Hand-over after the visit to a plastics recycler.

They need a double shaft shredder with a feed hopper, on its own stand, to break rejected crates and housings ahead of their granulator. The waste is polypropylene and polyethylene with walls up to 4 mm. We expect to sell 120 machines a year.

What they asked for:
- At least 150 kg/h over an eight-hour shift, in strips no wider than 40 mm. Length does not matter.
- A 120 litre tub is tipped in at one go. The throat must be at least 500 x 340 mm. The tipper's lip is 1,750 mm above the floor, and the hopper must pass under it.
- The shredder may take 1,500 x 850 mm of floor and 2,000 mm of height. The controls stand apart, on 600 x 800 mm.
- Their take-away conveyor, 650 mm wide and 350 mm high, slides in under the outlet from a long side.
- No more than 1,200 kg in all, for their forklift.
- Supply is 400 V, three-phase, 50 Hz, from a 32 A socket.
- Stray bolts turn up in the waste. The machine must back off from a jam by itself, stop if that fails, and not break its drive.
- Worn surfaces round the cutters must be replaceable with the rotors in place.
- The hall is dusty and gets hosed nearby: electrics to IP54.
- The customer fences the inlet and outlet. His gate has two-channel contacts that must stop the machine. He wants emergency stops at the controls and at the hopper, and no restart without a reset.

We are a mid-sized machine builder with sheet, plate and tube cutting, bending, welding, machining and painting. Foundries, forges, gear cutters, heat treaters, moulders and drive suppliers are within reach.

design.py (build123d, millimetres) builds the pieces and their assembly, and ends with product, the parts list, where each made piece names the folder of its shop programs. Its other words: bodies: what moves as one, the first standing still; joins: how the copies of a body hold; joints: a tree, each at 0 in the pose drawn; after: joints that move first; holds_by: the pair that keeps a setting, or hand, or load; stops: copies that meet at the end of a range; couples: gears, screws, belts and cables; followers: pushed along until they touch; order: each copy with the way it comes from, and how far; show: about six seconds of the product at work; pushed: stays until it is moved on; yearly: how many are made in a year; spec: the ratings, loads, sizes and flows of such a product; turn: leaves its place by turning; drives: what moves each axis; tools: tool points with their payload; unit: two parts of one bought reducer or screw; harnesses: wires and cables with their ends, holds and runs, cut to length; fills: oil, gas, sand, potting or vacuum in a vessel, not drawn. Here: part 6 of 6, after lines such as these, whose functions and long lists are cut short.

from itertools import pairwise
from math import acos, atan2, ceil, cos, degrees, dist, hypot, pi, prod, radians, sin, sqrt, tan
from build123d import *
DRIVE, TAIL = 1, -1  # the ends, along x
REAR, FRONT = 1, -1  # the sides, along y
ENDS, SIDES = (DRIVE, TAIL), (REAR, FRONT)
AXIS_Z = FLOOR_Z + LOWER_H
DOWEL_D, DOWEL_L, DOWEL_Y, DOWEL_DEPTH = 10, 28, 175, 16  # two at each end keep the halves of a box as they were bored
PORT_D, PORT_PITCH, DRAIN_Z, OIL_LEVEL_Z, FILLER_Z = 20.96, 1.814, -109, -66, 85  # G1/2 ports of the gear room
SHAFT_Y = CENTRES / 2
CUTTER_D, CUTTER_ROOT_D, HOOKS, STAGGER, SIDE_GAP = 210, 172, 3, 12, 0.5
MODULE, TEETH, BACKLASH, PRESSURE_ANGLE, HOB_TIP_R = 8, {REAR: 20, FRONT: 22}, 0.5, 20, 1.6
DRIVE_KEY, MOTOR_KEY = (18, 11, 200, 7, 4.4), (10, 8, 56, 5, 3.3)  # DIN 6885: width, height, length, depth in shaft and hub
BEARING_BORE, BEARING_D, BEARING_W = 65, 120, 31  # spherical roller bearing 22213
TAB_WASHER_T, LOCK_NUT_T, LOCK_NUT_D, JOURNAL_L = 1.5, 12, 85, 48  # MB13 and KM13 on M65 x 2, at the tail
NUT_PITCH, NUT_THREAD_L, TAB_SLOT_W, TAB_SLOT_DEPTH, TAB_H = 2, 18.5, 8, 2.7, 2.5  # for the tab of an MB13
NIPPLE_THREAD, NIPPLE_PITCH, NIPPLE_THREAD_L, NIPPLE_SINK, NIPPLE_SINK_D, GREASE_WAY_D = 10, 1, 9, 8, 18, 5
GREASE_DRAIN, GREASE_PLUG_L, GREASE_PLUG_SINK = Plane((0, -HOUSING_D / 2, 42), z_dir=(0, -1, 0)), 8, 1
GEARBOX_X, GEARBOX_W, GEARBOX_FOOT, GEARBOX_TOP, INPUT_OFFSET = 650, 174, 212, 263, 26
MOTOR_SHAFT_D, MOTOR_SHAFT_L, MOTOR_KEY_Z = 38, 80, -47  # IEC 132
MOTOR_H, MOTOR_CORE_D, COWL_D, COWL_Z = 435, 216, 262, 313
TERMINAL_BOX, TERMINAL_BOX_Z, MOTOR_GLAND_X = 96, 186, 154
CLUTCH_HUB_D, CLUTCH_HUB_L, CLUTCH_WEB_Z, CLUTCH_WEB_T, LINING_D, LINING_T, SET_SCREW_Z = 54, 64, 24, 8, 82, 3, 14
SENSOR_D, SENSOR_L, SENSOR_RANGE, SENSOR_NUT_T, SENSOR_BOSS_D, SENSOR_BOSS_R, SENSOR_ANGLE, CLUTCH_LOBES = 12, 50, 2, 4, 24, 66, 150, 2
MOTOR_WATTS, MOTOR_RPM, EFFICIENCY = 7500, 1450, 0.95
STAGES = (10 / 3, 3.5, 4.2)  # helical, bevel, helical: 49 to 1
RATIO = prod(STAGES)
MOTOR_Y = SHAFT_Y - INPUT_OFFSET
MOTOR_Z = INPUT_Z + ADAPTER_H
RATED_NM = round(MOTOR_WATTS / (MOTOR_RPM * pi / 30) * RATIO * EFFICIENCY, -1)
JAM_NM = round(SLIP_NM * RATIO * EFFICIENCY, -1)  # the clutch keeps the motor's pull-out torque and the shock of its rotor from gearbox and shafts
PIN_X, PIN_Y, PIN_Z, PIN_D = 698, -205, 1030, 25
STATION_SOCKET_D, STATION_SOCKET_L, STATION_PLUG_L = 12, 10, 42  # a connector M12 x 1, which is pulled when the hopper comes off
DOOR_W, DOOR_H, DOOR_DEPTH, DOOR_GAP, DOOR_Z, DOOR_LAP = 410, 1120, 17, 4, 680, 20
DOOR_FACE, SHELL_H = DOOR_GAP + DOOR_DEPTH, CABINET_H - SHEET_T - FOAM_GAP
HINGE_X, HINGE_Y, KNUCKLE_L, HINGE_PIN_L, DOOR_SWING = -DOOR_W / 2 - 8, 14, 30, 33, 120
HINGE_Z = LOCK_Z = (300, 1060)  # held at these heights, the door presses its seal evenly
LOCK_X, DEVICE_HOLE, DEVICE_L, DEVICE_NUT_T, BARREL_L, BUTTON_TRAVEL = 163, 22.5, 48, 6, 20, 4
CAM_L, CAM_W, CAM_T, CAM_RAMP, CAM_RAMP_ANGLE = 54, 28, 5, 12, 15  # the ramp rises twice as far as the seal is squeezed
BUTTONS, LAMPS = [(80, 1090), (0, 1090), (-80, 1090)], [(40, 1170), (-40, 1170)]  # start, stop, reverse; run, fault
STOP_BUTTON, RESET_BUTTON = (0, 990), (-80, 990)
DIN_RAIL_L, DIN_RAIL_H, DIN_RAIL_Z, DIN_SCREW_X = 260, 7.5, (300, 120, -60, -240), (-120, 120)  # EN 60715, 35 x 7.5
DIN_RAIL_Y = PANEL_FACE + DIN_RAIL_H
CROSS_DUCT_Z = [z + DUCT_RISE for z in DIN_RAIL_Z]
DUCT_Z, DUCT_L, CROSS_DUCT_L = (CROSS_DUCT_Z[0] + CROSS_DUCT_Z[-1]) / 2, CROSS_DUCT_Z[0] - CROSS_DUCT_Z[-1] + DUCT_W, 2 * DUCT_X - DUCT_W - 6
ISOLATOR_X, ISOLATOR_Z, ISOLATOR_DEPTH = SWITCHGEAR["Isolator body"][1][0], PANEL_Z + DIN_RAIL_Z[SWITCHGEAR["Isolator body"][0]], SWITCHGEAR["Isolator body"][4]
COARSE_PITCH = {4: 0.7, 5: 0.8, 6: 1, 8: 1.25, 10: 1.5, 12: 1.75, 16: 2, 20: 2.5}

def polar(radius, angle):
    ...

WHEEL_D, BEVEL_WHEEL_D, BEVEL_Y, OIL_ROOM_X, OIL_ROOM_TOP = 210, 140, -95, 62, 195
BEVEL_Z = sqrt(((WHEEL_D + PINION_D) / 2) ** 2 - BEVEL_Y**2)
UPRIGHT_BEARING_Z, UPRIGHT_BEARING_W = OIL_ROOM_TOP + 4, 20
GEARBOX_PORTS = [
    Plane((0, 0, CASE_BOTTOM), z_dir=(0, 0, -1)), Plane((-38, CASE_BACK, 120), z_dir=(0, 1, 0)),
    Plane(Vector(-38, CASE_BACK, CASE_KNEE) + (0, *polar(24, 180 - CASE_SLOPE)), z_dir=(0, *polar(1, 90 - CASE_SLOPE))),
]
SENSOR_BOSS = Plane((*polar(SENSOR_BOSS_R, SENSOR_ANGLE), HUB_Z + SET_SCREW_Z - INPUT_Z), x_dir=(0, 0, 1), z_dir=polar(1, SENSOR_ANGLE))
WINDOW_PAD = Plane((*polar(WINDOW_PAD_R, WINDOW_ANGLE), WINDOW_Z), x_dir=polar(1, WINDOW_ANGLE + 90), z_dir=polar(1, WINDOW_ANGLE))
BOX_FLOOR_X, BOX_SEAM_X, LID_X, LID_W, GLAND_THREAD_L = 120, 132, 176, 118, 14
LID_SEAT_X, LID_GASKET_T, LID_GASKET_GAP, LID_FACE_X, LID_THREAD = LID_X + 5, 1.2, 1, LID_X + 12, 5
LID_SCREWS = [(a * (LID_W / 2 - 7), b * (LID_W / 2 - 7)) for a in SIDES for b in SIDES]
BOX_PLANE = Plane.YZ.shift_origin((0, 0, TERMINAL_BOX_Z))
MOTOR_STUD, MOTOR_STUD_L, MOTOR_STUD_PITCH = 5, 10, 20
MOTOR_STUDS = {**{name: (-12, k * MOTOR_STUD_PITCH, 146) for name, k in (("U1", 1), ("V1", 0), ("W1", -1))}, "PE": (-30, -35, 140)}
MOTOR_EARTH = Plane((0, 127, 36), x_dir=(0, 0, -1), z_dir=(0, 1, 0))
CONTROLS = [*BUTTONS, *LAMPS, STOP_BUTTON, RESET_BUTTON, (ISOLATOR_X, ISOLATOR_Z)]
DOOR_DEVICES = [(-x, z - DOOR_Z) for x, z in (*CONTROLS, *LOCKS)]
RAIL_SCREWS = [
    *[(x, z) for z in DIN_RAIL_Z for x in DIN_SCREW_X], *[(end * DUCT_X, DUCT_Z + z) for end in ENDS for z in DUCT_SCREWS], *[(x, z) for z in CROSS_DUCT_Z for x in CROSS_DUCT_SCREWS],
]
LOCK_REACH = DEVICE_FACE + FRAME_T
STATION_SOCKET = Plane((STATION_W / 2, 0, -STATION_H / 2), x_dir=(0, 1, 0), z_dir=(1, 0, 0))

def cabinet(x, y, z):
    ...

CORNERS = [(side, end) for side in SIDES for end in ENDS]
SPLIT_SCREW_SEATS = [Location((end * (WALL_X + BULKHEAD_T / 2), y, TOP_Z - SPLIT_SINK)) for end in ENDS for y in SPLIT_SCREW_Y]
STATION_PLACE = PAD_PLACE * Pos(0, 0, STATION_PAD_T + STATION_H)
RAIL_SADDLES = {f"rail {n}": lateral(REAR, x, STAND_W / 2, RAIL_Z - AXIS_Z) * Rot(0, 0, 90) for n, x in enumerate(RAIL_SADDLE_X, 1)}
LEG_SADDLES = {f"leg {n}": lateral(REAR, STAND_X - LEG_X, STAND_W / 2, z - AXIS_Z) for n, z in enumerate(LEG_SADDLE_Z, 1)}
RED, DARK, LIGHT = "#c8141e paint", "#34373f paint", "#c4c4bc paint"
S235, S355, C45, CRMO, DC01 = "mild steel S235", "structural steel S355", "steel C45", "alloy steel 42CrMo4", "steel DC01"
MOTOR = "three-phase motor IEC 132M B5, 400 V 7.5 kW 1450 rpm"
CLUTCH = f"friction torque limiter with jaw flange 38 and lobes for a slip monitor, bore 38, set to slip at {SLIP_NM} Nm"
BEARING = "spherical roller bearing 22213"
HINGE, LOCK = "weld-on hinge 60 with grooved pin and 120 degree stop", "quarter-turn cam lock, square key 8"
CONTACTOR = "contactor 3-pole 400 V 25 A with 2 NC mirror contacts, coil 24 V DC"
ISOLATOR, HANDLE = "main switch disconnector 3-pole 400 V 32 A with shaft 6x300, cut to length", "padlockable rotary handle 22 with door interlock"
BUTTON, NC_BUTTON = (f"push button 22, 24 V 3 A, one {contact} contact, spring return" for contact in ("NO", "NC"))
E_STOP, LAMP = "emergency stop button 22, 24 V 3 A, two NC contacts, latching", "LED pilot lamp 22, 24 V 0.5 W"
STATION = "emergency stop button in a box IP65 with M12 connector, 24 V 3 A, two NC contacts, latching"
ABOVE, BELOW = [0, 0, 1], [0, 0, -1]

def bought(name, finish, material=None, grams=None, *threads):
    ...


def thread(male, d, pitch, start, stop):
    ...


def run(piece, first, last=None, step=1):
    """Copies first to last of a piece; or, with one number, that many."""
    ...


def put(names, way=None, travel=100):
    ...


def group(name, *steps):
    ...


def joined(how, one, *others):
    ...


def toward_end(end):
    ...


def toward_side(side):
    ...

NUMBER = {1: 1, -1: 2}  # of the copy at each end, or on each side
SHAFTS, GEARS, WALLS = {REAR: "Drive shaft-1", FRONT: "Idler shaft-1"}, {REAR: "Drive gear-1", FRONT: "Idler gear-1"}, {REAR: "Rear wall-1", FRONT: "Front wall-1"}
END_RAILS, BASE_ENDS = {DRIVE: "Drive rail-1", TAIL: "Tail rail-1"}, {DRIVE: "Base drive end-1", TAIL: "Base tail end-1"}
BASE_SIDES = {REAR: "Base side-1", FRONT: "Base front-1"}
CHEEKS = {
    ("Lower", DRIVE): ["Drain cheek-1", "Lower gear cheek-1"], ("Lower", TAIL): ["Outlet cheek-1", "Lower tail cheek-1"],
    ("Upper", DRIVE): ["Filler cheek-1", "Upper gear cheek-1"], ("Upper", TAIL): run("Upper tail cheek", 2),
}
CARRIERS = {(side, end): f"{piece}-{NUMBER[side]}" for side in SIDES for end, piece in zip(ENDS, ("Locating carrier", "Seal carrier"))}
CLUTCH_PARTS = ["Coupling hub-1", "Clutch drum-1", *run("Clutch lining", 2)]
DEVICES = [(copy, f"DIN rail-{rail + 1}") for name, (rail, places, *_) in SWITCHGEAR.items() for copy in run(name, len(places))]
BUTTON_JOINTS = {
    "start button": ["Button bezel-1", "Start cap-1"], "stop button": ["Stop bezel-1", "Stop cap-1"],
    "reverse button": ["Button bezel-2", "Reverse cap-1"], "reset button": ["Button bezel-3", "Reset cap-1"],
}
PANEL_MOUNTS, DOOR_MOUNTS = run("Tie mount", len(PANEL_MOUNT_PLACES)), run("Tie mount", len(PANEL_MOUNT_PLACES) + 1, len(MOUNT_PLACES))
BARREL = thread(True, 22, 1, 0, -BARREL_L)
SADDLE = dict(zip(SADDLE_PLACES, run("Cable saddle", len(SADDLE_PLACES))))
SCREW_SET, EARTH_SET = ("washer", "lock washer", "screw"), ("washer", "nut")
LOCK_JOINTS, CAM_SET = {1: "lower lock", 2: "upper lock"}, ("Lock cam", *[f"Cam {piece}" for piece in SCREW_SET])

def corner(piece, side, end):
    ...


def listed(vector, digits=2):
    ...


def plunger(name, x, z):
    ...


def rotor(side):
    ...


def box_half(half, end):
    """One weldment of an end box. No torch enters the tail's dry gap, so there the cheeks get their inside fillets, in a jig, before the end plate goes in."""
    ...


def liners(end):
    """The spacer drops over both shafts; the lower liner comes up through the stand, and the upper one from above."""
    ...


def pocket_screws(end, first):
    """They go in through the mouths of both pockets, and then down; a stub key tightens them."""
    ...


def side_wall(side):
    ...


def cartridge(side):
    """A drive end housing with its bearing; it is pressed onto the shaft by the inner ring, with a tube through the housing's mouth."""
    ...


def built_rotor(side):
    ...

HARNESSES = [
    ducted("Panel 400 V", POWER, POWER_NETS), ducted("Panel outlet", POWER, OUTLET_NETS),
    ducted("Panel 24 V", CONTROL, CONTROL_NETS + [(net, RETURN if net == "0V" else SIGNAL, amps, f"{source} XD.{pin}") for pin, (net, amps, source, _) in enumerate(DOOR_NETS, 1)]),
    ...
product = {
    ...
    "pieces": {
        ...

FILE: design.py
        "Motor case": bought(
            MOTOR, RED, "cast iron", 57400, thread(False, 6, 1, MOTOR_EARTH.origin, MOTOR_EARTH.offset(-12).origin),
            thread(False, 25, 1.5, *[(MOTOR_GLAND_X, TERMINAL_BOX / 2 - depth, TERMINAL_BOX_Z) for depth in (0, GLAND_THREAD_L)]),
            *[thread(False, LID_THREAD, COARSE_PITCH[LID_THREAD], *[BOX_PLANE.from_local_coords((x, y, z)) for z in (LID_SEAT_X, LID_X)]) for x, y in LID_SCREWS],
            *[thread(True, MOTOR_STUD, COARSE_PITCH[MOTOR_STUD], *[BOX_PLANE.from_local_coords((x, y, z + up)) for up in (MOTOR_STUD_L, 0)]) for x, y, z in MOTOR_STUDS.values()],
        ),
        "Terminal lid": bought("lid of the terminal box, frame size 132", RED, "cast iron", 600),
        "Lid gasket": bought("gasket of the terminal box, frame size 132", "black rubber", "rubber NBR", 10),
        "Lid screw": bought("ISO4762 M5x12", RED),
        "Stud washer": bought("lock washer DIN 7980 M5", "zinc steel", "steel", 0.4),
        "Stud nut": bought("ISO4032 M5", "brass"),
        "Stay screw": bought("ISO4017 M12x20", RED),
        "Stay lock washer": bought("lock washer DIN 7980 M12", RED, "steel", 3),
        "Motor shaft": bought(MOTOR, "steel", "steel", 19000),
        "Rating plate": bought("self-adhesive rating plate 84x28", "aluminium", "aluminium 1050-H14", 3),
        "Coupling hub": bought(CLUTCH, "blackened steel", "steel", 1300, thread(False, 8, 1.25, (0, LINING_D / 2, SET_SCREW_Z), (0, MOTOR_SHAFT_D / 2 + MOTOR_KEY[4], SET_SCREW_Z))),
        "Clutch drum": bought(CLUTCH, "blackened steel", "steel", 660),
        "Clutch lining": bought(CLUTCH, "brown plastic", "bakelite", 15),
        "Speed sensor": bought(f"inductive sensor M12x1, flush, range {SENSOR_RANGE}, 1500 Hz, 24 V 0.3 W, with 5 m of cable", "nickel", "brass C360", 30, thread(True, SENSOR_D, 1, 0, SENSOR_L)),
        "Sensor nut": bought("sensor lock nut M12x1", "nickel", "brass C360", 4, thread(False, SENSOR_D, 1, 0, SENSOR_NUT_T)),
        "Coupling spider": bought("jaw coupling spider 38, 92 Shore A", "orange plastic", "rubber PU", 45),
        "Bearing inner ring": bought(BEARING, "steel", "bearing steel 100Cr6", 1000),
        "Bearing outer ring": bought(BEARING, "steel", "bearing steel 100Cr6", 550),
        "Shaft nut": bought("lock nut KM13", "blackened steel", "steel", 200, thread(False, BEARING_BORE, NUT_PITCH, 0, LOCK_NUT_T)),
        "Tab washer": bought("tab washer MB13", "steel", "steel", 29),
        "Chamber seal": bought("radial shaft seal DIN 3760 AS 100x130x12", "black rubber", "rubber NBR", 80),
        "Bearing seal": bought("radial shaft seal DIN 3760 AS 80x100x10", "black rubber", "rubber NBR", 40),
        "Carrier O-ring": bought("ORING 128x3", "black rubber", "rubber NBR"),
        "Spigot O-ring": bought("ORING 120x5", "black rubber", "rubber NBR"),
        "Holder O-ring": bought("ORING 138x3", "black rubber", "rubber NBR"),
        "V-ring": bought("V-ring seal VA-100", "black rubber", "rubber NBR", 15),
        "Bearing circlip": bought("internal circlip DIN 472 120x4", "blackened steel", "spring steel", 80),
        "Bearing shim": bought("shim ring DIN 988 100x120x1", "steel", "steel", 27),
        "Drive seal": bought("radial shaft seal DIN 3760 AS 75x90x10", "black rubber", "rubber NBR", 30),
        "End cap": bought("rubber-coated sealing cap 90x10", RED, "rubber NBR", 65),
        "Torque bush": bought("rubber-metal bush 25x52x84", "black rubber", "rubber NR", 520),
        "Drive key": bought("parallel key DIN 6885 A 18x11x200", "steel", C45, 305),
        "Motor key": bought("parallel key DIN 6885 A 10x8x56", "steel", C45, 34),
        "Screw plug": bought("screw plug DIN 908 G1/2", RED, "steel", 45, thread(True, PORT_D, PORT_PITCH, 0, -14)),
        "Sight glass": bought("oil level sight glass G1/2", "brass", "brass C360", 35, thread(True, PORT_D, PORT_PITCH, 0, -10)),
        "Breather plug": bought("filler and breather plug G1/2", "brass", "brass C360", 85, thread(True, PORT_D, PORT_PITCH, 0, -10)),
        "Dowel": bought(f"ISO2338 {DOWEL_D}x{DOWEL_L}", "steel"),
        "Base dowel": bought(f"ISO2338 {DOWEL_D}x{DOWEL_L}", "steel"),
        "Grease nipple": bought("flush grease nipple DIN 3405 M10x1", RED, "steel", 7, thread(True, NIPPLE_THREAD, NIPPLE_PITCH, 0, -6.5)),
        "Grease plug": bought("taper socket plug DIN 906 M10x1", RED, "steel", 3, thread(True, NIPPLE_THREAD, NIPPLE_PITCH, 0, -GREASE_PLUG_L)),
        "Liner screw": bought("ISO10642 M8x35", "blackened steel"),
        "Liner middle screw": bought("ISO10642 M8x20", "blackened steel"),
        "Split screw": bought("ISO4762 M10x120", "blackened steel"),
        "Split lock washer": bought("lock washer DIN 7980 M10", "blackened steel", "steel", 2),
        "Pocket screw": bought("ISO4762 M12x45", RED),
        "Pocket lock washer": bought("lock washer DIN 7980 M12", RED, "steel", 3),
        "Finger screw": bought("ISO4762 M10x35", RED),
        "Finger lock washer": bought("lock washer DIN 7980 M10", RED, "steel", 2),
        "Wall screw": bought("ISO4762 M10x35", RED),
        "Wall washer": bought("ISO7089 M10", RED),
        "Wall lock washer": bought("lock washer DIN 7980 M10", RED, "steel", 2),
        "Foot screw": bought("ISO4762 M12x45", RED),
        "Foot washer": bought("ISO7089 M12", RED),
        "Foot lock washer": bought("lock washer DIN 7980 M12", RED, "steel", 3),
        "Housing screw": bought("ISO4762 M8x35", RED),
        "Housing lock washer": bought("lock washer DIN 7980 M8", RED, "steel", 1),
        "End screw": bought("ISO10642 M16x40", RED),
        "Adapter stud": bought("ROD M12x50", RED),
        "Adapter washer": bought("ISO7089 M12", RED),
        "Adapter nut": bought("self-locking nut DIN 980 M12", RED, "steel", 17, thread(False, 12, COARSE_PITCH[12], 0, 12)),
        "Cover screw": bought("ISO4762 M6x16", RED),
        "Cover lock washer": bought("lock washer DIN 7980 M6", RED, "steel", 0.6),
        "Hub set screw": bought("ISO4026 M8x16", "blackened steel"),
        "Motor washer": bought("lock washer DIN 7980 M12", RED, "steel", 3),
        "Motor bolt": bought("ISO4762 M12x35", RED),
        "Arm screw": bought("ISO4762 M16x50", RED),
        "Arm lock washer": bought("lock washer DIN 7980 M16", RED, "steel", 7),
        "Bracket screw": bought("ISO4762 M16x40", RED),
        "Bracket washer": bought("lock washer DIN 7980 M16", RED, "steel", 7),
        "Pin washer": bought("ISO7089 M20", RED),
        "Pin nut": bought("self-locking nut DIN 980 M20", RED, "steel", 66, thread(False, 20, COARSE_PITCH[20], 0, 20)),  # run up until it touches, so that the lugs stay apart
        "Hopper screw": bought("ISO4762 M12x30", "blackened steel"),
        "Hopper nut": bought("self-locking nut DIN 980 M12", "blackened steel", "steel", 17, thread(False, 12, COARSE_PITCH[12], 0, 12)),
        "Roof screw": bought("ISO4017 M6x16", "zinc steel"),
        "Roof washer": bought("bonded sealing washer M6, 6.7x11x1", "zinc steel", "steel", 0.5),
        "Roof spacer": bought("spacer 6.4x15x4", "zinc steel", "steel", 4.5),
        "Rail screw": bought("ISO7045 M4x6", "zinc steel"),
        "Earth screw": bought("ISO4017 M6x10", "zinc steel"),
        "Earth washer": bought("lock washer DIN 7980 M6", "zinc steel", "steel", 0.6),
        "Earth nut": bought("ISO4032 M6", "zinc steel"),
        "Earth stud": bought("flanged earthing weld stud M6x12", "copper", S235, 7, thread(True, 6, 1, 15, 3)),
        "Tie mount": bought("self-adhesive cable tie mount 25x25", "white plastic", "PA6", 1.5),
        "Cable saddle": bought("weld-on cable tie saddle 25x8", RED, S235, 3),
        "Cable clamp": bought("rubber-lined P-clip DIN 3016, 17x15", "zinc steel", "steel", 12),
        "Clamp screw": bought("ISO4762 M6x10", "zinc steel"),
        "Mains plug": bought("mains plug IEC 60309 3P+E 400 V 32 A", "red plastic", "PA6", 260),
        "Plate screw": bought("ISO4762 M6x12", "zinc steel"),
        "Cam screw": bought("ISO4017 M6x12", "zinc steel"),
        "Cam washer": bought("ISO7089 M6", "zinc steel"),
        "Cam lock washer": bought("lock washer DIN 7980 M6", "zinc steel", "steel", 0.6),
        "DIN rail": bought("DIN rail 35x7.5, 260 long", "zinc steel", "steel", 95),
        "Wiring duct": bought(f"slotted wiring duct 30x60, {DUCT_L} long", "grey plastic", "PVC", 115),
        "Duct cover": bought(f"cover for wiring duct 30, {DUCT_L} long", "grey plastic", "PVC", 42),
        "Cross duct": bought(f"slotted wiring duct 30x60, {CROSS_DUCT_L} long", "grey plastic", "PVC", 56),
        "Cross duct cover": bought(f"cover for wiring duct 30, {CROSS_DUCT_L} long", "grey plastic", "PVC", 20),
        "Motor breaker": bought("circuit breaker 3-pole 400 V D25 A", "light grey plastic", "PA6", 360),
        "Control breaker": bought("circuit breaker 2-pole 400 V C2 A", "light grey plastic", "PA6", 240),
        "Power supply": bought("power supply 400 V to 24 V DC 60 W", "grey plastic", "PC", 400),
        "Safety relay": bought("safety relay 24 V, two channels, two contacts, monitored reset and feedback loop", "yellow plastic", "PC", 180),
        "Line contactor": bought(CONTACTOR, "dark grey plastic", "PA6", 530),
        "Contactor": bought(CONTACTOR, "dark grey plastic", "PA6", 530),
        "Overload relay": bought("thermal overload relay 400 V 12-18 A", "dark grey plastic", "PA6", 220),
        "Current relay": bought("current monitoring relay 5-50 A, 24 V", "light grey plastic", "PC", 140),
        "Speed monitor": bought("underspeed monitoring relay 24 V for a PNP sensor, input to 2500 Hz, with start delay", "light grey plastic", "PC", 130),
        "Controller": bought("programmable controller 24 V, 8 inputs, 6 relay outputs", "grey plastic", "PC", 200),
        "Terminal": bought("terminal block 10 mm2 57 A", "grey plastic", "PA6", 20),
        "Earth terminal": bought("earth terminal block 10 mm2", "green plastic", "PA6", 30),
        "Control terminal": bought("terminal block 2.5 mm2 24 A, four ways", "grey plastic", "PA6", 30),
        "Distribution terminal": bought("terminal block 2.5 mm2 24 A, four ways with a plug-in bridge", "blue plastic", "PA6", 32),
        "Door socket": bought("rail-mounted socket with screw terminals for a pluggable terminal block 5.08, 13 ways, 250 V 12 A", "green plastic", "PA6", 60),
        "End bracket": bought("snap-on end bracket for rail 35", "dark grey plastic", "PA6", 8),
        "Isolator plate": bought(HANDLE, "yellow plastic", "PA6", 35, BARREL),
        "Isolator knob": bought(HANDLE, "red plastic", "PA6", 30),
        "Isolator body": bought(ISOLATOR, "dark grey plastic", "PA6", 180),
        "Isolator shaft": bought(ISOLATOR, "zinc steel", "steel", 80),
        "Cable gland": bought("cable gland M25x1.5 for cables of 13 to 18", "black plastic", "PA6", 20, thread(True, 25, 1.5, 0, -10)),
        "Gland gasket": bought("sealing washer for gland M25, 1.5 thick", "black rubber", "rubber NBR", 0.3),
        "Gland nut": bought("gland nut M25x1.5", "black plastic", "PA6", 3, thread(False, 25, 1.5, 0, 6)),
        "Control gland": bought("cable gland M16x1.5 for cables of 4 to 8", "black plastic", "PA6", 8, thread(True, 16, 1.5, 0, -8)),
        "Blanking plug": bought("blanking plug M16x1.5", "black plastic", "PA6", 3, thread(True, 16, 1.5, 0, -8)),
        "Control gland gasket": bought("sealing washer for gland M16, 1.5 thick", "black rubber", "rubber NBR", 0.2),
        "Control gland nut": bought("gland nut M16x1.5", "black plastic", "PA6", 1.2, thread(False, 16, 1.5, 0, 5)),
        "Hinge pin half": bought(HINGE, LIGHT, S235, 45),
        "Hinge door half": bought(HINGE, LIGHT, S235, 23),
        "Hinge clip": bought("DIN6799 5", "blackened steel"),
        "Door seal": bought("self-adhesive EPDM foam strip 12x6, 3 m", "black rubber", "foam", 32),
        "Roof seal": bought("self-adhesive EPDM foam strip 12x6, 1.5 m", "black rubber", "foam", 16),
        "Lock housing": bought(LOCK, "chrome", "zinc", 42, thread(True, 22, 1.5, 0, -18)),
        "Lock insert": bought(LOCK, "chrome", "zinc", 30, thread(False, 6, 1, 0.2 - LOCK_REACH - CAM_T, 14 - LOCK_REACH - CAM_T)),
        "Lock back nut": bought("back nut M22x1.5", "zinc steel", "steel", 10, thread(False, 22, 1.5, 0, 5)),
        "Lock cam": bought("ramped cam 54 for quarter-turn lock", "zinc steel", "steel", 37),
        "Button bezel": bought(BUTTON, "black plastic", "PA6", 18, BARREL),
        "Start cap": bought(BUTTON, "green plastic", "PA6", 4),
        "Stop bezel": bought(NC_BUTTON, "black plastic", "PA6", 18, BARREL),
        "Stop cap": bought(NC_BUTTON, "red plastic", "PA6", 4),
        "Reverse cap": bought(BUTTON, "black plastic", "PA6", 4),
        "Reset cap": bought(BUTTON, "blue plastic", "PA6", 4),
        "Emergency stop bezel": bought(E_STOP, "yellow plastic", "PA6", 22, BARREL),
        "Emergency stop button": bought(E_STOP, "red plastic", "PA6", 20),
        "Stop station": bought(STATION, "yellow plastic", "PC", 190, thread(True, STATION_SOCKET_D, 1, STATION_SOCKET.offset(STATION_SOCKET_L).origin, STATION_SOCKET.origin)),
        "Station button": bought(STATION, "red plastic", "PA6", 20),
        "Station plug": bought("moulded cable connector M12x1, 4 poles, with 3 m of cable", "black plastic", "PA6", 10, thread(False, STATION_SOCKET_D, 1, 0, STATION_SOCKET_L + 1)),
        "Station washer": bought("ISO7089 M6", "zinc steel"),
        "Station screw": bought("ISO4762 M6x12", "zinc steel"),
        "Run lamp": bought(f"{LAMP}, green", "green plastic", "PC", 20, BARREL),
        "Fault lamp": bought(f"{LAMP}, amber", "amber plastic", "PC", 20, BARREL),
        "Device gasket": bought("panel sealing washer 22x28x1.5", "black rubber", "rubber NBR", 0.4),
        "Device nut": bought("fixing nut M22x1", "black plastic", "PA6", 2, thread(False, 22, 1, 0, DEVICE_NUT_T)),
    },
    # Gearbox and motor ride on the drive shaft and give a little on the rubber bush; they count to the frame
    "bodies": {
        "frame": [],
        "drive rotor": [*rotor(REAR), "Gearbox sleeve-1", "Drive key-1", "Gearbox hollow shaft-1", "End washer-1"],
        "idler rotor": [*rotor(FRONT), "Idler washer-1"],
        "motor rotor": ["Motor shaft-1", "Motor key-1", *CLUTCH_PARTS, "Hub set screw-1", "Coupling spider-1", "Gearbox input shaft-1"],
        "pinion shaft": ["Gearbox pinion shaft-1"],
        "bevel shaft": ["Gearbox bevel shaft-1"],
        "door": ["Cabinet door-1", "Door seal-1", *run("Hinge door half", 2), *run("Lock housing", 2), *run("Lock back nut", 2), *run("Button bezel", 3), "Stop bezel-1",
                 "Emergency stop bezel-1", "Run lamp-1", "Fault lamp-1", "Isolator plate-1", *run("Device nut", len(CONTROLS)),
                 *run("Device gasket", len(DOOR_DEVICES)), *DOOR_MOUNTS, "Loom tab-2", "Earth stud-2", "Earth washer-2", "Earth nut-2"],
        **{name: [f"{piece}-{n}" for piece in ("Lock insert", *CAM_SET)] for n, name in LOCK_JOINTS.items()},
        "isolator": ["Isolator knob-1"],
        "isolator shaft": ["Isolator shaft-1"],
        "emergency stop": ["Emergency stop button-1"],
        "hopper emergency stop": ["Station button-1"],
        **{name: [cap] for name, (_, cap) in BUTTON_JOINTS.items()},
    },
    # The earth studs are stud welded, and the finger rails stitched between the fingers.
    # All other welds are MAG fillet and butt welds, dressed flush where they show; their beads are left off
    # Liner screws, station screws, end screws, hub set screw and adapter studs are set with threadlocker, and the box halves and oil plugs with sealant; neither is listed as a join
    "joins": [
        *[join for rail in (*END_RAILS.values(), "Cross rail-3") for join in joined("weld", rail, *run("Long rail", 2))],
        *joined("weld", "Seat rail-1", "Cross rail-3", "Drive rail-1"),
        *joined("weld", "Seat plate-1", "Seat rail-1", "Drive rail-1"),
        *[join for side, end in CORNERS for join in (
            *joined("weld", corner("Leg", side, end), f"Long rail-{NUMBER[side]}", END_RAILS[end], f"Cross rail-{NUMBER[end]}", corner("Knee brace", side, end), corner("Foot plate", side, end)),
            [corner("Knee brace", side, end), f"Long rail-{NUMBER[side]}", "weld"],
            [BASE_SIDES[side], BASE_ENDS[end], "weld"],
            *joined("weld", corner("End flange", side, end), WALLS[side], f"Top flange-{NUMBER[side]}", f"Foot flange-{NUMBER[side]}"),
            [corner("Dowel", side, end), f"Lower end plate-{NUMBER[end]}", "press"],
            [corner("Bearing inner ring", side, end), SHAFTS[side], "press"],
            [corner("Bearing seal", side, end), CARRIERS[side, end], "press"],
            [corner("Chamber seal", side, end), corner("Seal holder", side, end), "press"],
            [corner("V-ring", side, end), SHAFTS[side] if end == DRIVE else f"Thrust sleeve-{NUMBER[side]}", "press"],
        )],
        *[join for side, n in NUMBER.items() for join in joined("weld", f"Bearer rail-{n}", f"Long rail-{n}", "Tail rail-1", "Cross rail-3", BASE_SIDES[side])],
        ["Base drive end-1", "Cross rail-3", "weld"], ["Base tail end-1", "Tail rail-1", "weld"],
        *joined("weld", "Base side-1", *run("Base boss", 1, 4)), *joined("weld", "Base front-1", *run("Base boss", 5, 8)),
        *joined("weld", "Base drive end-1", *run("Base boss", 9, 10), *run("Dowel boss", 1, 2)), *joined("weld", "Base tail end-1", *run("Base boss", 11, 12), *run("Dowel boss", 3, 4)),
        *[[dowel, seat, "press"] for dowel, seat in zip(run("Base dowel", 4), run("Dowel boss", 4))],
        *[join for (half, end), cheeks in CHEEKS.items() for name in cheeks for join in joined("weld", name, f"{half} bulkhead-{NUMBER[end]}", f"{half} end plate-{NUMBER[end]}")],
        *[join for n, half in enumerate(("Lower", "Upper"), 1) for join in joined("weld", f"Gear room plate-{n}", f"{half} bulkhead-1", f"{half} end plate-1", *CHEEKS[half, DRIVE])],
        *[join for side, n in NUMBER.items() for join in joined("weld", WALLS[side], f"Top flange-{n}", f"Foot flange-{n}", f"Finger rail-{n}", f"Toe bar-{n}")],
        *[[f"Collar ring-{n}", SHAFTS[side], "press"] for side, n in NUMBER.items()],
        *[[f"Bearing circlip-{n}", corner("Bearing housing", side, DRIVE), "snap"] for side, n in NUMBER.items()],
        *[[cap, housing, "press"] for cap, housing in zip(["Drive seal-1", *run("End cap", 3)], run("Bearing housing", 4))],
        *joined("weld", "Arm web-1", "Arm plate-1", "Arm eye-1"), ["Torque bush-1", "Arm eye-1", "press"],
        *joined("weld", "Bracket foot-1", *run("Bracket lug", 2)),
        *joined("weld", "Hopper flange-1", *run("Hopper side", 2), *run("Hopper end", 2)),
        *[join for wall in run("Hopper side", 2) for join in joined("weld", wall, *run("Hopper end", 2))],
        *joined("weld", "Cabinet shell-1", "Cabinet front-1", "Cabinet floor-1", "Top frame-1", *run("Plate bearer", 2)),
        *joined("weld", "Cabinet front-1", "Cabinet floor-1", "Top frame-1", *run("Hinge pin half", 2)),
        *joined("weld", "Cabinet front-1", *run("Coaming upright", 2), *run("Coaming crossbar", 2)),
        *[join for upright in run("Coaming upright", 2) for join in joined("weld", upright, *run("Coaming crossbar", 2))],
        *[join for foot in run("Cabinet foot", 2) for join in joined("weld", foot, "Cabinet floor-1", "Cabinet front-1")],
        *[[SADDLE[name], "Long rail-1", "weld"] for name in ("rail top", *RAIL_SADDLES, "rail end")], *[[SADDLE[name], "Leg-2", "weld"] for name in LEG_SADDLES],
        [SADDLE["upper box"], "Upper tail cheek-1", "weld"], [SADDLE["lower box"], "Outlet cheek-1", "weld"],
        *joined("weld", "Hopper end-2", "Station pad-1", SADDLE["hopper wall"]), ["Loom tab-1", "Cabinet shell-1", "weld"], ["Loom tab-2", "Cabinet door-1", "weld"],
        *joined("weld", "Cabinet door-1", *run("Hinge door half", 2)), ["Door seal-1", "Cabinet door-1", "glue"], ["Rating plate-1", "Motor case-1", "glue"],
        ["Earth stud-1", "Plate bearer-1", "weld"], ["Earth stud-2", "Cabinet door-1", "weld"], ["Earth stud-3", "Cross rail-3", "weld"], ["Earth stud-4", "Cabinet shell-1", "weld"],
        ["Roof seal-1", "Cabinet roof-1", "glue"], *joined("glue", "Mounting plate-1", *PANEL_MOUNTS), *joined("glue", "Cabinet door-1", *DOOR_MOUNTS),
        *[[f"Duct cover-{n}", f"Wiring duct-{n}", "snap"] for n in (1, 2)], *[[f"Cross duct cover-{n}", f"Cross duct-{n}", "snap"] for n in range(1, len(CROSS_DUCT_Z) + 1)],
        *[[device, rail, "snap"] for device, rail in DEVICES],
    ],
    # The buttons' springs, the isolator's detents and the stops of buttons, isolator and locks lie inside the bought units.
    "joints": [
        {"name": "drive rotor", "type": "hinge", "on": "frame", "moves": "drive rotor", "at": [0, SHAFT_Y, AXIS_Z], "axis": [1, 0, 0]},
        {"name": "idler rotor", "type": "hinge", "on": "frame", "moves": "idler rotor", "at": [0, -SHAFT_Y, AXIS_Z], "axis": [1, 0, 0]},
        {"name": "motor rotor", "type": "hinge", "on": "frame", "moves": "motor rotor", "at": [GEARBOX_X, MOTOR_Y, MOTOR_Z], "axis": [0, 0, 1]},
        {"name": "pinion shaft", "type": "hinge", "on": "frame", "moves": "pinion shaft", "at": [GEARBOX_X, SHAFT_Y + BEVEL_Y, AXIS_Z + BEVEL_Z], "axis": [1, 0, 0]},
        {"name": "bevel shaft", "type": "hinge", "on": "frame", "moves": "bevel shaft", "at": [GEARBOX_X, SHAFT_Y + BEVEL_Y, AXIS_Z + UPRIGHT_BEARING_Z], "axis": [0, 0, 1]},
        {"name": "door", "type": "hinge", "on": "frame", "moves": "door", "at": cabinet(HINGE_X, HINGE_Y, DOOR_Z), "axis": [0, 0, 1],
         "range": [0, DOOR_SWING], "after": {name: 90 for name in LOCK_JOINTS.values()}, "holds_by": "hand"},
        *[{"name": name, "type": "hinge", "on": "door", "moves": name, "at": cabinet(LOCK_X, DOOR_FACE, LOCK_Z[n - 1]), "axis": [0, 1, 0], "range": [0, 90],
           "holds_by": [f"Lock insert-{n}", f"Lock housing-{n}"]} for n, name in LOCK_JOINTS.items()],
        *[{"name": name, "type": "hinge", "on": body, "moves": name, "at": cabinet(ISOLATOR_X, y, ISOLATOR_Z), "axis": [0, -1, 0], "range": [0, 90], "holds_by": pair}
          for name, body, y, pair in (("isolator", "door", DOOR_FACE, ["Isolator knob-1", "Isolator plate-1"]),
                                      ("isolator shaft", "frame", DIN_RAIL_Y + ISOLATOR_DEPTH, ["Isolator shaft-1", "Isolator body-1"]))],
        *[plunger(name, *place) for name, place in zip(BUTTON_JOINTS, (*BUTTONS, RESET_BUTTON))],
        {**plunger("emergency stop", *STOP_BUTTON), "holds_by": ["Emergency stop button-1", "Emergency stop bezel-1"]},  # it stays in until it is pulled
        {"name": "hopper emergency stop", "type": "slide", "on": "frame", "moves": "hopper emergency stop", "at": listed(STATION_PLACE.position),
         "axis": listed(-STATION_PLACE.z_axis.direction, 5), "range": [0, BUTTON_TRAVEL], "holds_by": ["Station button-1", "Stop station-1"]},
    ],
    "stops": [
        {"joint": "door", "at": 0, "between": ["Door seal-1", "Coaming upright-1"]},
        {"joint": "door", "at": DOOR_SWING, "between": ["Hinge door half-1", "Hinge pin half-1"]},
    ],
    "couples": [
        {"follows": "idler rotor", "drive": "drive rotor", "ratio": -TEETH[REAR] / TEETH[FRONT], "between": ["Idler gear-1", "Drive gear-1"]},
        {"follows": "pinion shaft", "drive": "drive rotor", "ratio": -STAGES[2], "between": ["Gearbox pinion shaft-1", "Gearbox hollow shaft-1"], "unit": True},
        {"follows": "bevel shaft", "drive": "pinion shaft", "ratio": -STAGES[1], "between": ["Gearbox bevel shaft-1", "Gearbox pinion shaft-1"], "unit": True},
        {"follows": "motor rotor", "drive": "bevel shaft", "ratio": -STAGES[0], "between": ["Gearbox input shaft-1", "Gearbox bevel shaft-1"], "unit": True},
    ],
    "followers": [{"joint": "isolator shaft", "between": ["Isolator shaft-1", "Isolator knob-1"], "pushed": True}],
    "drives": [{"joint": "drive rotor", "by": ["Motor case-1", "Motor shaft-1"], "rated": RATED_NM, "peak": JAM_NM, "speed": round(6 * MOTOR_RPM / RATIO), "brake": False}],
    "tools": [{"on": "Cutter A-2", "at": [0, SHAFT_Y - CUTTER_ROOT_D / 2, AXIS_Z], "payload_kg": 80}],  # a full hopper lying in the nip
    "fills": [{"in": "Gear room plate-1", "of": "mineral oil", "litres": 2}, {"in": "Gearbox case-1", "of": "mineral oil", "litres": 5}],  # the first is the gear room, named by its floor
    # Supplies: mains 400 V three-phase 50 Hz, 15.3 A, by plug and supply cable from a socket fused at 32 A; 24 V DC, limited to 2.5 A, from the power supply G1 behind the control breaker F2.
    # Motor and its fan, in 6 mm2: terminals XL, isolator Q1, breaker F1, line contactor K1, K2 (forward) or K3 (reverse), overload relay F3, current relay K5, terminals XU to XW, motor cable.
    # Emergency stops on the door and on the hopper, and the site's guard: in series in both channels of the safety relay K4, by the door's socket XD and the terminals XH and XG.
    # One of its contacts drops the line contactor, and the other the outputs that work the reversing pair, which lock each other out.
    # It arms only on the reset button, and only if all three contactors have opened; the controller clears its run command, so that a reset starts nothing.
    # Stop and overload drop the line contactor too, just after the reversing pair, so that it switches no current unless one of them has welded.
    # Jam: the current relay makes the controller stop and reverse at 16 A, which is 53 Nm at the motor and 2480 Nm at the gearbox's output; the clutch slips a fifth higher.
    # So does the speed monitor, when the sensor's pulses show the drum under 1300 rpm for 0.2 s. Both are bypassed for 0.3 s at each start.
    # Door interlock: the isolator's handle, which frees the door only when all but the supply terminals is dead.
    # Start, stop (NC), reverse and reset buttons and both lamps: by the door loom and XD. Contacts of F3, K5 and the speed monitor K6: controller inputs. All in 0.75 mm2.
    # Speed sensor and hopper's stop: PUR cables of 0.34 mm2 to the terminals XS and XH.
    # Earth: XE1 to XE3 on their rail take the supply's and the motor's earth cores, the shell's bond, and in 1.5 mm2 the power supply and its 0 V.
    # Bonds of 6 mm2 join door to shell and stand to motor, each lug on a bare stud of its own; the roof is earthed by its spacers on bare seats.
    "harnesses": HARNESSES,
    "order": [
        # each weldment is machined and painted before anything is screwed, pressed or stuck to it
        # stand and base frame
        put("Long rail-1"), put(["Drive rail-1", "Tail rail-1", "Cross rail-3"], toward_side(FRONT)), put("Long rail-2", toward_side(FRONT)),
        put([*run("Bearer rail", 2), "Seat rail-1"], ABOVE), put("Seat plate-1", ABOVE),
        put(run("Leg", 4), BELOW), put(run("Knee brace", 4), BELOW, 750), put(run("Cross rail", 2), BELOW, 250), put(run("Foot plate", 4), BELOW),
        group("base frame", put("Base side-1"), put(list(BASE_ENDS.values()), toward_side(FRONT), 150), put("Base front-1", toward_side(FRONT), 150),
              put([*run("Base boss", 12), *run("Dowel boss", 4)], BELOW)),
        put("@base frame", ABOVE), put([SADDLE[name] for name in (*RAIL_SADDLES, "rail end", *LEG_SADDLES)], toward_side(REAR)), put([SADDLE["rail top"], "Earth stud-3"], ABOVE),
        # lower halves of the end boxes
        put(run("Base dowel", 4), ABOVE),
        *[step for end in ENDS for step in (
            box_half("Lower", end), put(f"@lower box {NUMBER[end]}", ABOVE, 200),
            *pocket_screws(end, 2 * NUMBER[end] - 1),
        )],
        put(run("Dowel", 4), ABOVE),
        # both rotors are meshed on the bench and lowered together, until the spigots of their housings lie in the end plates; the upper halves close on a film of flange sealant
        *[group(f"sealed holder-{n}", put(f"Seal holder-{n}"), put([f"Chamber seal-{n}", f"Holder O-ring-{n}"], toward_end(end))) for n, (_, end) in enumerate(CORNERS, 1)],
        *[group(f"sealed carrier-{n}", put(CARRIERS[side, end]), put([f"Bearing seal-{n}", f"Carrier O-ring-{n}"], toward_end(-end))) for n, (side, end) in enumerate(CORNERS, 1)],
        cartridge(REAR), cartridge(FRONT), built_rotor(REAR), built_rotor(FRONT), group("rotors", put("@rotor 1"), put("@rotor 2", toward_side(FRONT))), put("@rotors", ABOVE, 200),
        *[step for end in ENDS for step in (
            box_half("Upper", end), put(f"@upper box {NUMBER[end]}", ABOVE, 200),
            *pocket_screws(end, 2 * NUMBER[end] + 3),
        )],
        *[put(run(f"Split {piece}", len(SPLIT_SCREW_SEATS)), ABOVE, 150) for piece in SCREW_SET[1:]],
        # the side gaps are gauged through the open sides, and the setting shims picked to suit
        put(run("Setting shim", 2), ABOVE, 150), {"put": run("Setting shim", 3, 4), "path": [[0, 0, -45], [450, 0, 0]]},
        *[put(run(f"Housing {piece}", 8 * n - 7, 8 * n), toward_end(end), 450) for n, (_, end) in enumerate(CORNERS, 1) for piece in SCREW_SET[1:]],
        *liners(DRIVE), *liners(TAIL),

        put(["Drive seal-1", "End cap-2"], toward_end(DRIVE), 400), put(["End cap-1", "End cap-3"], toward_end(TAIL)),
        *[{"put": run("Grease plug", NUMBER[end], 4, 2), "path": [[0, 0, -20], [end * 450, 0, 0]]} for end in ENDS],
        put(run("Grease nipple", 4), ABOVE), put(["Screw plug-1", "Sight glass-1", "Breather plug-1"], toward_side(REAR), 150),
        # side walls with their fingers: each hangs on two eye bolts until its screws are in
        *[step for side in SIDES for step in (side_wall(side), put(f"@side wall {NUMBER[side]}", toward_side(side), 300), put([corner("Wall shim", side, end) for end in ENDS], ABOVE, 300))],
        *[{"put": run(f"Foot {piece}", 4 * n - 3, 4 * n), "path": [[0, 0, 48], [0, side * 150, 0]]} for side, n in NUMBER.items() for piece in SCREW_SET],
        *[{"put": run(f"Wall {piece}", 4 * n - 3, 4 * n), "path": [[-end * 37, 0, 0], [0, side * 150, 0]]} for n, (end, side) in enumerate(CORNERS, 1) for piece in SCREW_SET],
        # gearbox and its torque reaction
        group("bracket", put("Bracket foot-1"), put(run("Bracket lug", 2), ABOVE)), put("@bracket", ABOVE, 350), put(run("Bracket washer", 6), ABOVE, 350), put(run("Bracket screw", 6), ABOVE, 350),
        group("gearbox", put(["Gearbox case-1", *[f"Gearbox {kind} shaft-1" for kind in ("hollow", "pinion", "bevel", "input")]]),
              *[put(f"{piece}-2", list(port.z_dir), 150) for piece, port in zip(("Screw plug", "Sight glass", "Breather plug"), GEARBOX_PORTS)],
              *[put(names, toward_end(TAIL)) for names in ("Cable stay-1", run("Stay lock washer", 2), run("Stay screw", 2))]),
        put("Drive key-1", ABOVE, 150), put("@gearbox", toward_end(DRIVE), 350),
        put("End washer-1", toward_end(DRIVE)), put("End screw-1", toward_end(DRIVE), 150),
        group("torque arm", put("Arm plate-1"), put("Arm web-1", toward_side(FRONT)), put("Arm eye-1", toward_side(FRONT)), put("Torque bush-1", toward_end(DRIVE))),
        put("@torque arm", ABOVE, 400), *[put(run(f"Arm {piece}", 4), toward_side(FRONT), 300) for piece in SCREW_SET[1:]],
        put("Torque pin-1", toward_end(DRIVE), 300), {"put": ["Pin washer-1"], "path": [[-30, 0, 0], [0, -200, 0]]}, {"put": ["Pin nut-1"], "path": [[-30, 0, 0], [0, -200, 0]]},
        # adapter, coupling and motor
        put(run("Adapter stud", 4), ABOVE), put("Motor adapter-1", ABOVE),
        *[{"put": [f"Adapter washer-{k + 1}"], "path": [[0, 0, 20], [*polar(100, 90 * k), 0], [0, 0, 100]]} for k in range(4)],
        *[{"put": [f"Adapter nut-{k + 1}"], "path": [[0, 0, 16], [*polar(100, 90 * k + 90), 0], [0, 0, 100]]} for k in range(4)],
        put("Coupling spider-1", ABOVE, 150),
        group("motor", put(["Motor case-1", "Motor shaft-1"]), put("Motor key-1", toward_side(REAR), 150), put(CLUTCH_PARTS, BELOW), put("Hub set screw-1", toward_side(REAR), 150)),
        put("@motor", ABOVE, 150), put("Rating plate-1", [1, -1, 0], 500),
        *[{"put": [f"Motor {piece}-{k + 1}"], "path": [[0, 0, 38], [*polar(100, 45 + 90 * k), 0], [0, 0, 500]]} for piece in ("washer", "bolt") for k in range(4)],
        *[put(name, listed(SENSOR_BOSS.z_dir, 5), 300) for name in ("Speed sensor-1", "Sensor nut-1")],
        *[put(names, listed(WINDOW_PAD.z_dir, 5), 300) for names in ("Adapter cover-1", run("Cover lock washer", 2), run("Cover screw", 2))],
        *[put(name, toward_side(REAR), 300) for name in ("Gland gasket-3", "Cable gland-3")],
        # hopper
        group("hopper", put("Hopper flange-1"), put(run("Hopper side", 2), ABOVE), *[put(f"Hopper end-{NUMBER[end]}", toward_end(end), 200) for end in ENDS],
              put(["Station pad-1", SADDLE["hopper wall"]], toward_end(TAIL), 200)),
        put("@hopper", ABOVE, 750),
        *[{"put": run(piece, 2 * n - 1, 2 * n), "path": [[0, 0, lift], [0, side * 200, 0]]} for piece, lift in (("Hopper screw", 35), ("Hopper nut", -20)) for side, n in NUMBER.items()],
        *[put(names, listed(STATION_PLACE.z_axis.direction, 5), 200) for names in (["Stop station-1", "Station button-1"], run("Station washer", 2), run("Station screw", 2))],
        put("Station plug-1", toward_side(REAR), 350),
        # control cabinet
        group("cabinet floor", put("Cabinet floor-1"), put(run("Cabinet foot", 2), BELOW)),
        put("Cabinet shell-1", toward_side(REAR)), put("@cabinet floor", toward_side(REAR), 350), put(["Top frame-1", *run("Plate bearer", 2)], toward_side(REAR), 350),
        put("Earth stud-1", toward_side(REAR), 350), {"put": ["Earth stud-4", "Loom tab-1"], "path": [[80, 0, 0], [0, 200, 0]]}, put("Cabinet front-1", toward_side(REAR)),
        *[put(run(piece, 2), toward_side(REAR)) for piece in ("Coaming upright", "Coaming crossbar", "Hinge pin half")],
        *[put(run(piece, 2), toward_end(DRIVE), 550) for piece in ("Gland gasket", "Cable gland")], {"put": run("Gland nut", 2), "path": [[-80, 0, 0], [0, 0, 150], [0, 250, 0]]},
        put(run("Control gland gasket", 3), toward_end(TAIL), 450), put([*run("Control gland", 2), "Blanking plug-1"], toward_end(TAIL), 450),
        {"put": run("Control gland nut", 3), "path": [[80, 0, 0], [0, 0, 150], [0, 300, 0]]},
        # the panel is wired and tested on the bench, and goes in with its ducts shut
        group("panel", put("Mounting plate-1"), put([*run("DIN rail", len(DIN_RAIL_Z)), *run("Wiring duct", 2), *run("Cross duct", len(CROSS_DUCT_Z)), *PANEL_MOUNTS], toward_side(REAR)),
              put(run("Rail screw", len(RAIL_SCREWS)), toward_side(REAR)), put([device for device, _ in DEVICES if device != "Isolator body-1"], toward_side(REAR)),
              put(["Isolator body-1", "Isolator shaft-1"], toward_side(REAR), 150), put([*run("Duct cover", 2), *run("Cross duct cover", len(CROSS_DUCT_Z))], toward_side(REAR), 350)),
        put("@panel", toward_side(REAR), 350), put(run("Plate screw", 4), toward_side(REAR), 350),
        # before the door is hung, the cables are drawn through their glands, clamped and connected; then the lugs get their nuts, and the motor its lid
        put("Mains plug-1", toward_end(DRIVE)), *[put(run(piece, 2), toward_side(REAR), 350) for piece in ("Cable clamp", "Clamp screw")],
        *[{"put": [f"Earth {piece}-1"], "path": [[0, 40, 0], [-60, 0, 0], [0, 320, 0]]} for piece in EARTH_SET],
        *[put(f"Earth {piece}-3", ABOVE) for piece in EARTH_SET], *[put(name, toward_side(REAR), 300) for name in ("Earth washer-5", "Earth screw-1")],
        *[put(names, toward_end(DRIVE), 200) for names in (run("Stud washer", 4), run("Stud nut", 4), "Lid gasket-1", "Terminal lid-1", run("Lid screw", 4))],
        # the door too is wired on the bench; once it hangs, its loom is tied to the wall's tab, plugged in and bonded
        group("door", put("Cabinet door-1"), put(run("Hinge door half", 2), toward_end(TAIL)), put(["Earth stud-2", "Loom tab-2"], toward_side(FRONT)),
              put(["Door seal-1", *DOOR_MOUNTS], toward_side(FRONT)),
              put(run("Device gasket", len(DOOR_DEVICES)), toward_side(REAR)),
              *[put([f"Lock housing-{n}", f"Lock insert-{n}"], toward_side(REAR)) for n in LOCK_JOINTS], put(["Isolator plate-1", "Isolator knob-1"], toward_side(REAR)),
              *[put(pair, toward_side(REAR)) for pair in BUTTON_JOINTS.values()],
              put(["Emergency stop bezel-1", "Emergency stop button-1"], toward_side(REAR)), put(["Run lamp-1", "Fault lamp-1"], toward_side(REAR)),
              put([*run("Lock back nut", 2), *run("Device nut", len(CONTROLS))], toward_side(FRONT)), *[put(f"Earth {piece}-2", toward_side(FRONT)) for piece in EARTH_SET]),
        {"put": ["@door"], "turn": {"at": cabinet(HINGE_X, HINGE_Y, DOOR_Z), "axis": ABOVE, "angle": 45}, "path": [[0, 0, HINGE_PIN_L + 2], [0, 100, 0]]},
        put(run("Hinge clip", 2), toward_end(TAIL), 450),
        # the bond's nut and the cams go on while the door stands open; with the door shut they come in through the open top
        *[{"put": [f"Earth {piece}-4"], "path": [[50, 0, 0], [0, -30, 0], [0, 0, 1000]]} for piece in EARTH_SET],
        *[{"put": run(piece, 2), "path": [[0, -15, 0], [-30, -130, 0], [0, 0, 1500]]} for piece in CAM_SET],
        put(run("Roof spacer", 4), ABOVE, 600), group("roof", put("Cabinet roof-1"), put("Roof seal-1", BELOW)), put("@roof", ABOVE, 600),
        put(run("Roof washer", 4), ABOVE, 600), put(run("Roof screw", 4), ABOVE, 600),
    ],
    "show": [
        {"move": {"isolator": 90}, "seconds": 0.4},
        {"move": {"reset button": BUTTON_TRAVEL}, "seconds": 0.15}, {"move": {"reset button": 0}, "seconds": 0.15},
        {"move": {"start button": BUTTON_TRAVEL}, "seconds": 0.15}, {"move": {"start button": 0}, "seconds": 0.15},
        {"move": {"drive rotor": 450}, "seconds": 2.6, "steady": True},
        {"move": {"drive rotor": 360}, "seconds": 0.9},
        {"move": {"drive rotor": 720}, "seconds": 2.1, "steady": True},
        {"move": {"stop button": BUTTON_TRAVEL}, "seconds": 0.15}, {"move": {"stop button": 0}, "seconds": 0.15},
    ],
    "spec": {
        "grams": 930000,
        "volts": 400,
        "watts": MOTOR_WATTS,
        "ip": 54,
        "size": [None, None, MOTOR_Z + MOTOR_H],  # length and width depend on where the cabinet is set down
        # in steady work each rotor takes half of the rated torque
        "work": [{"drive": "drive rotor", "by": "motor", "out": "idler rotor", "travel": round(360 * TEETH[REAR] / TEETH[FRONT]), "newtons": 1000 * RATED_NM / 2, "rated": 1000 * RATED_NM}],
        "mates": [["Motor case-1", "IEC 132 B5 motor", [GEARBOX_X, MOTOR_Y, MOTOR_Z], ABOVE], ["Motor adapter-1", "IEC 132 B5 bell"], ["Drive shaft-1", "keyed shaft 60"], ["Gearbox hollow shaft-1", "keyed hub 60"],
                  ["Coupling hub-1", "keyed hub 38"], ["Cabinet door-1", "22 hole", cabinet(BUTTONS[0][0], DOOR_FACE, BUTTONS[0][1]), toward_side(REAR)]],
        "loads": [  # a jam: all that the clutch passes on either rotor, and its force on a single hook and on the torque pin: upward while it shreds, downward while it backs off
            {"joint": "drive rotor", "newton_metres": JAM_NM},
            {"joint": "idler rotor", "newton_metres": JAM_NM * TEETH[FRONT] / TEETH[REAR]},
            *[{"on": "Cutter A-2", "newtons": round(2000 * JAM_NM / CUTTER_D, -2), "way": way, "at": [0, SHAFT_Y - CUTTER_ROOT_D / 2, AXIS_Z]} for way in (ABOVE, BELOW)],
            *[{"on": "Torque pin-1", "newtons": round(1000 * JAM_NM / (SHAFT_Y - PIN_Y), -2), "way": way, "at": [PIN_X, PIN_Y, PIN_Z]} for way in (ABOVE, BELOW)],
        ],
    },
}
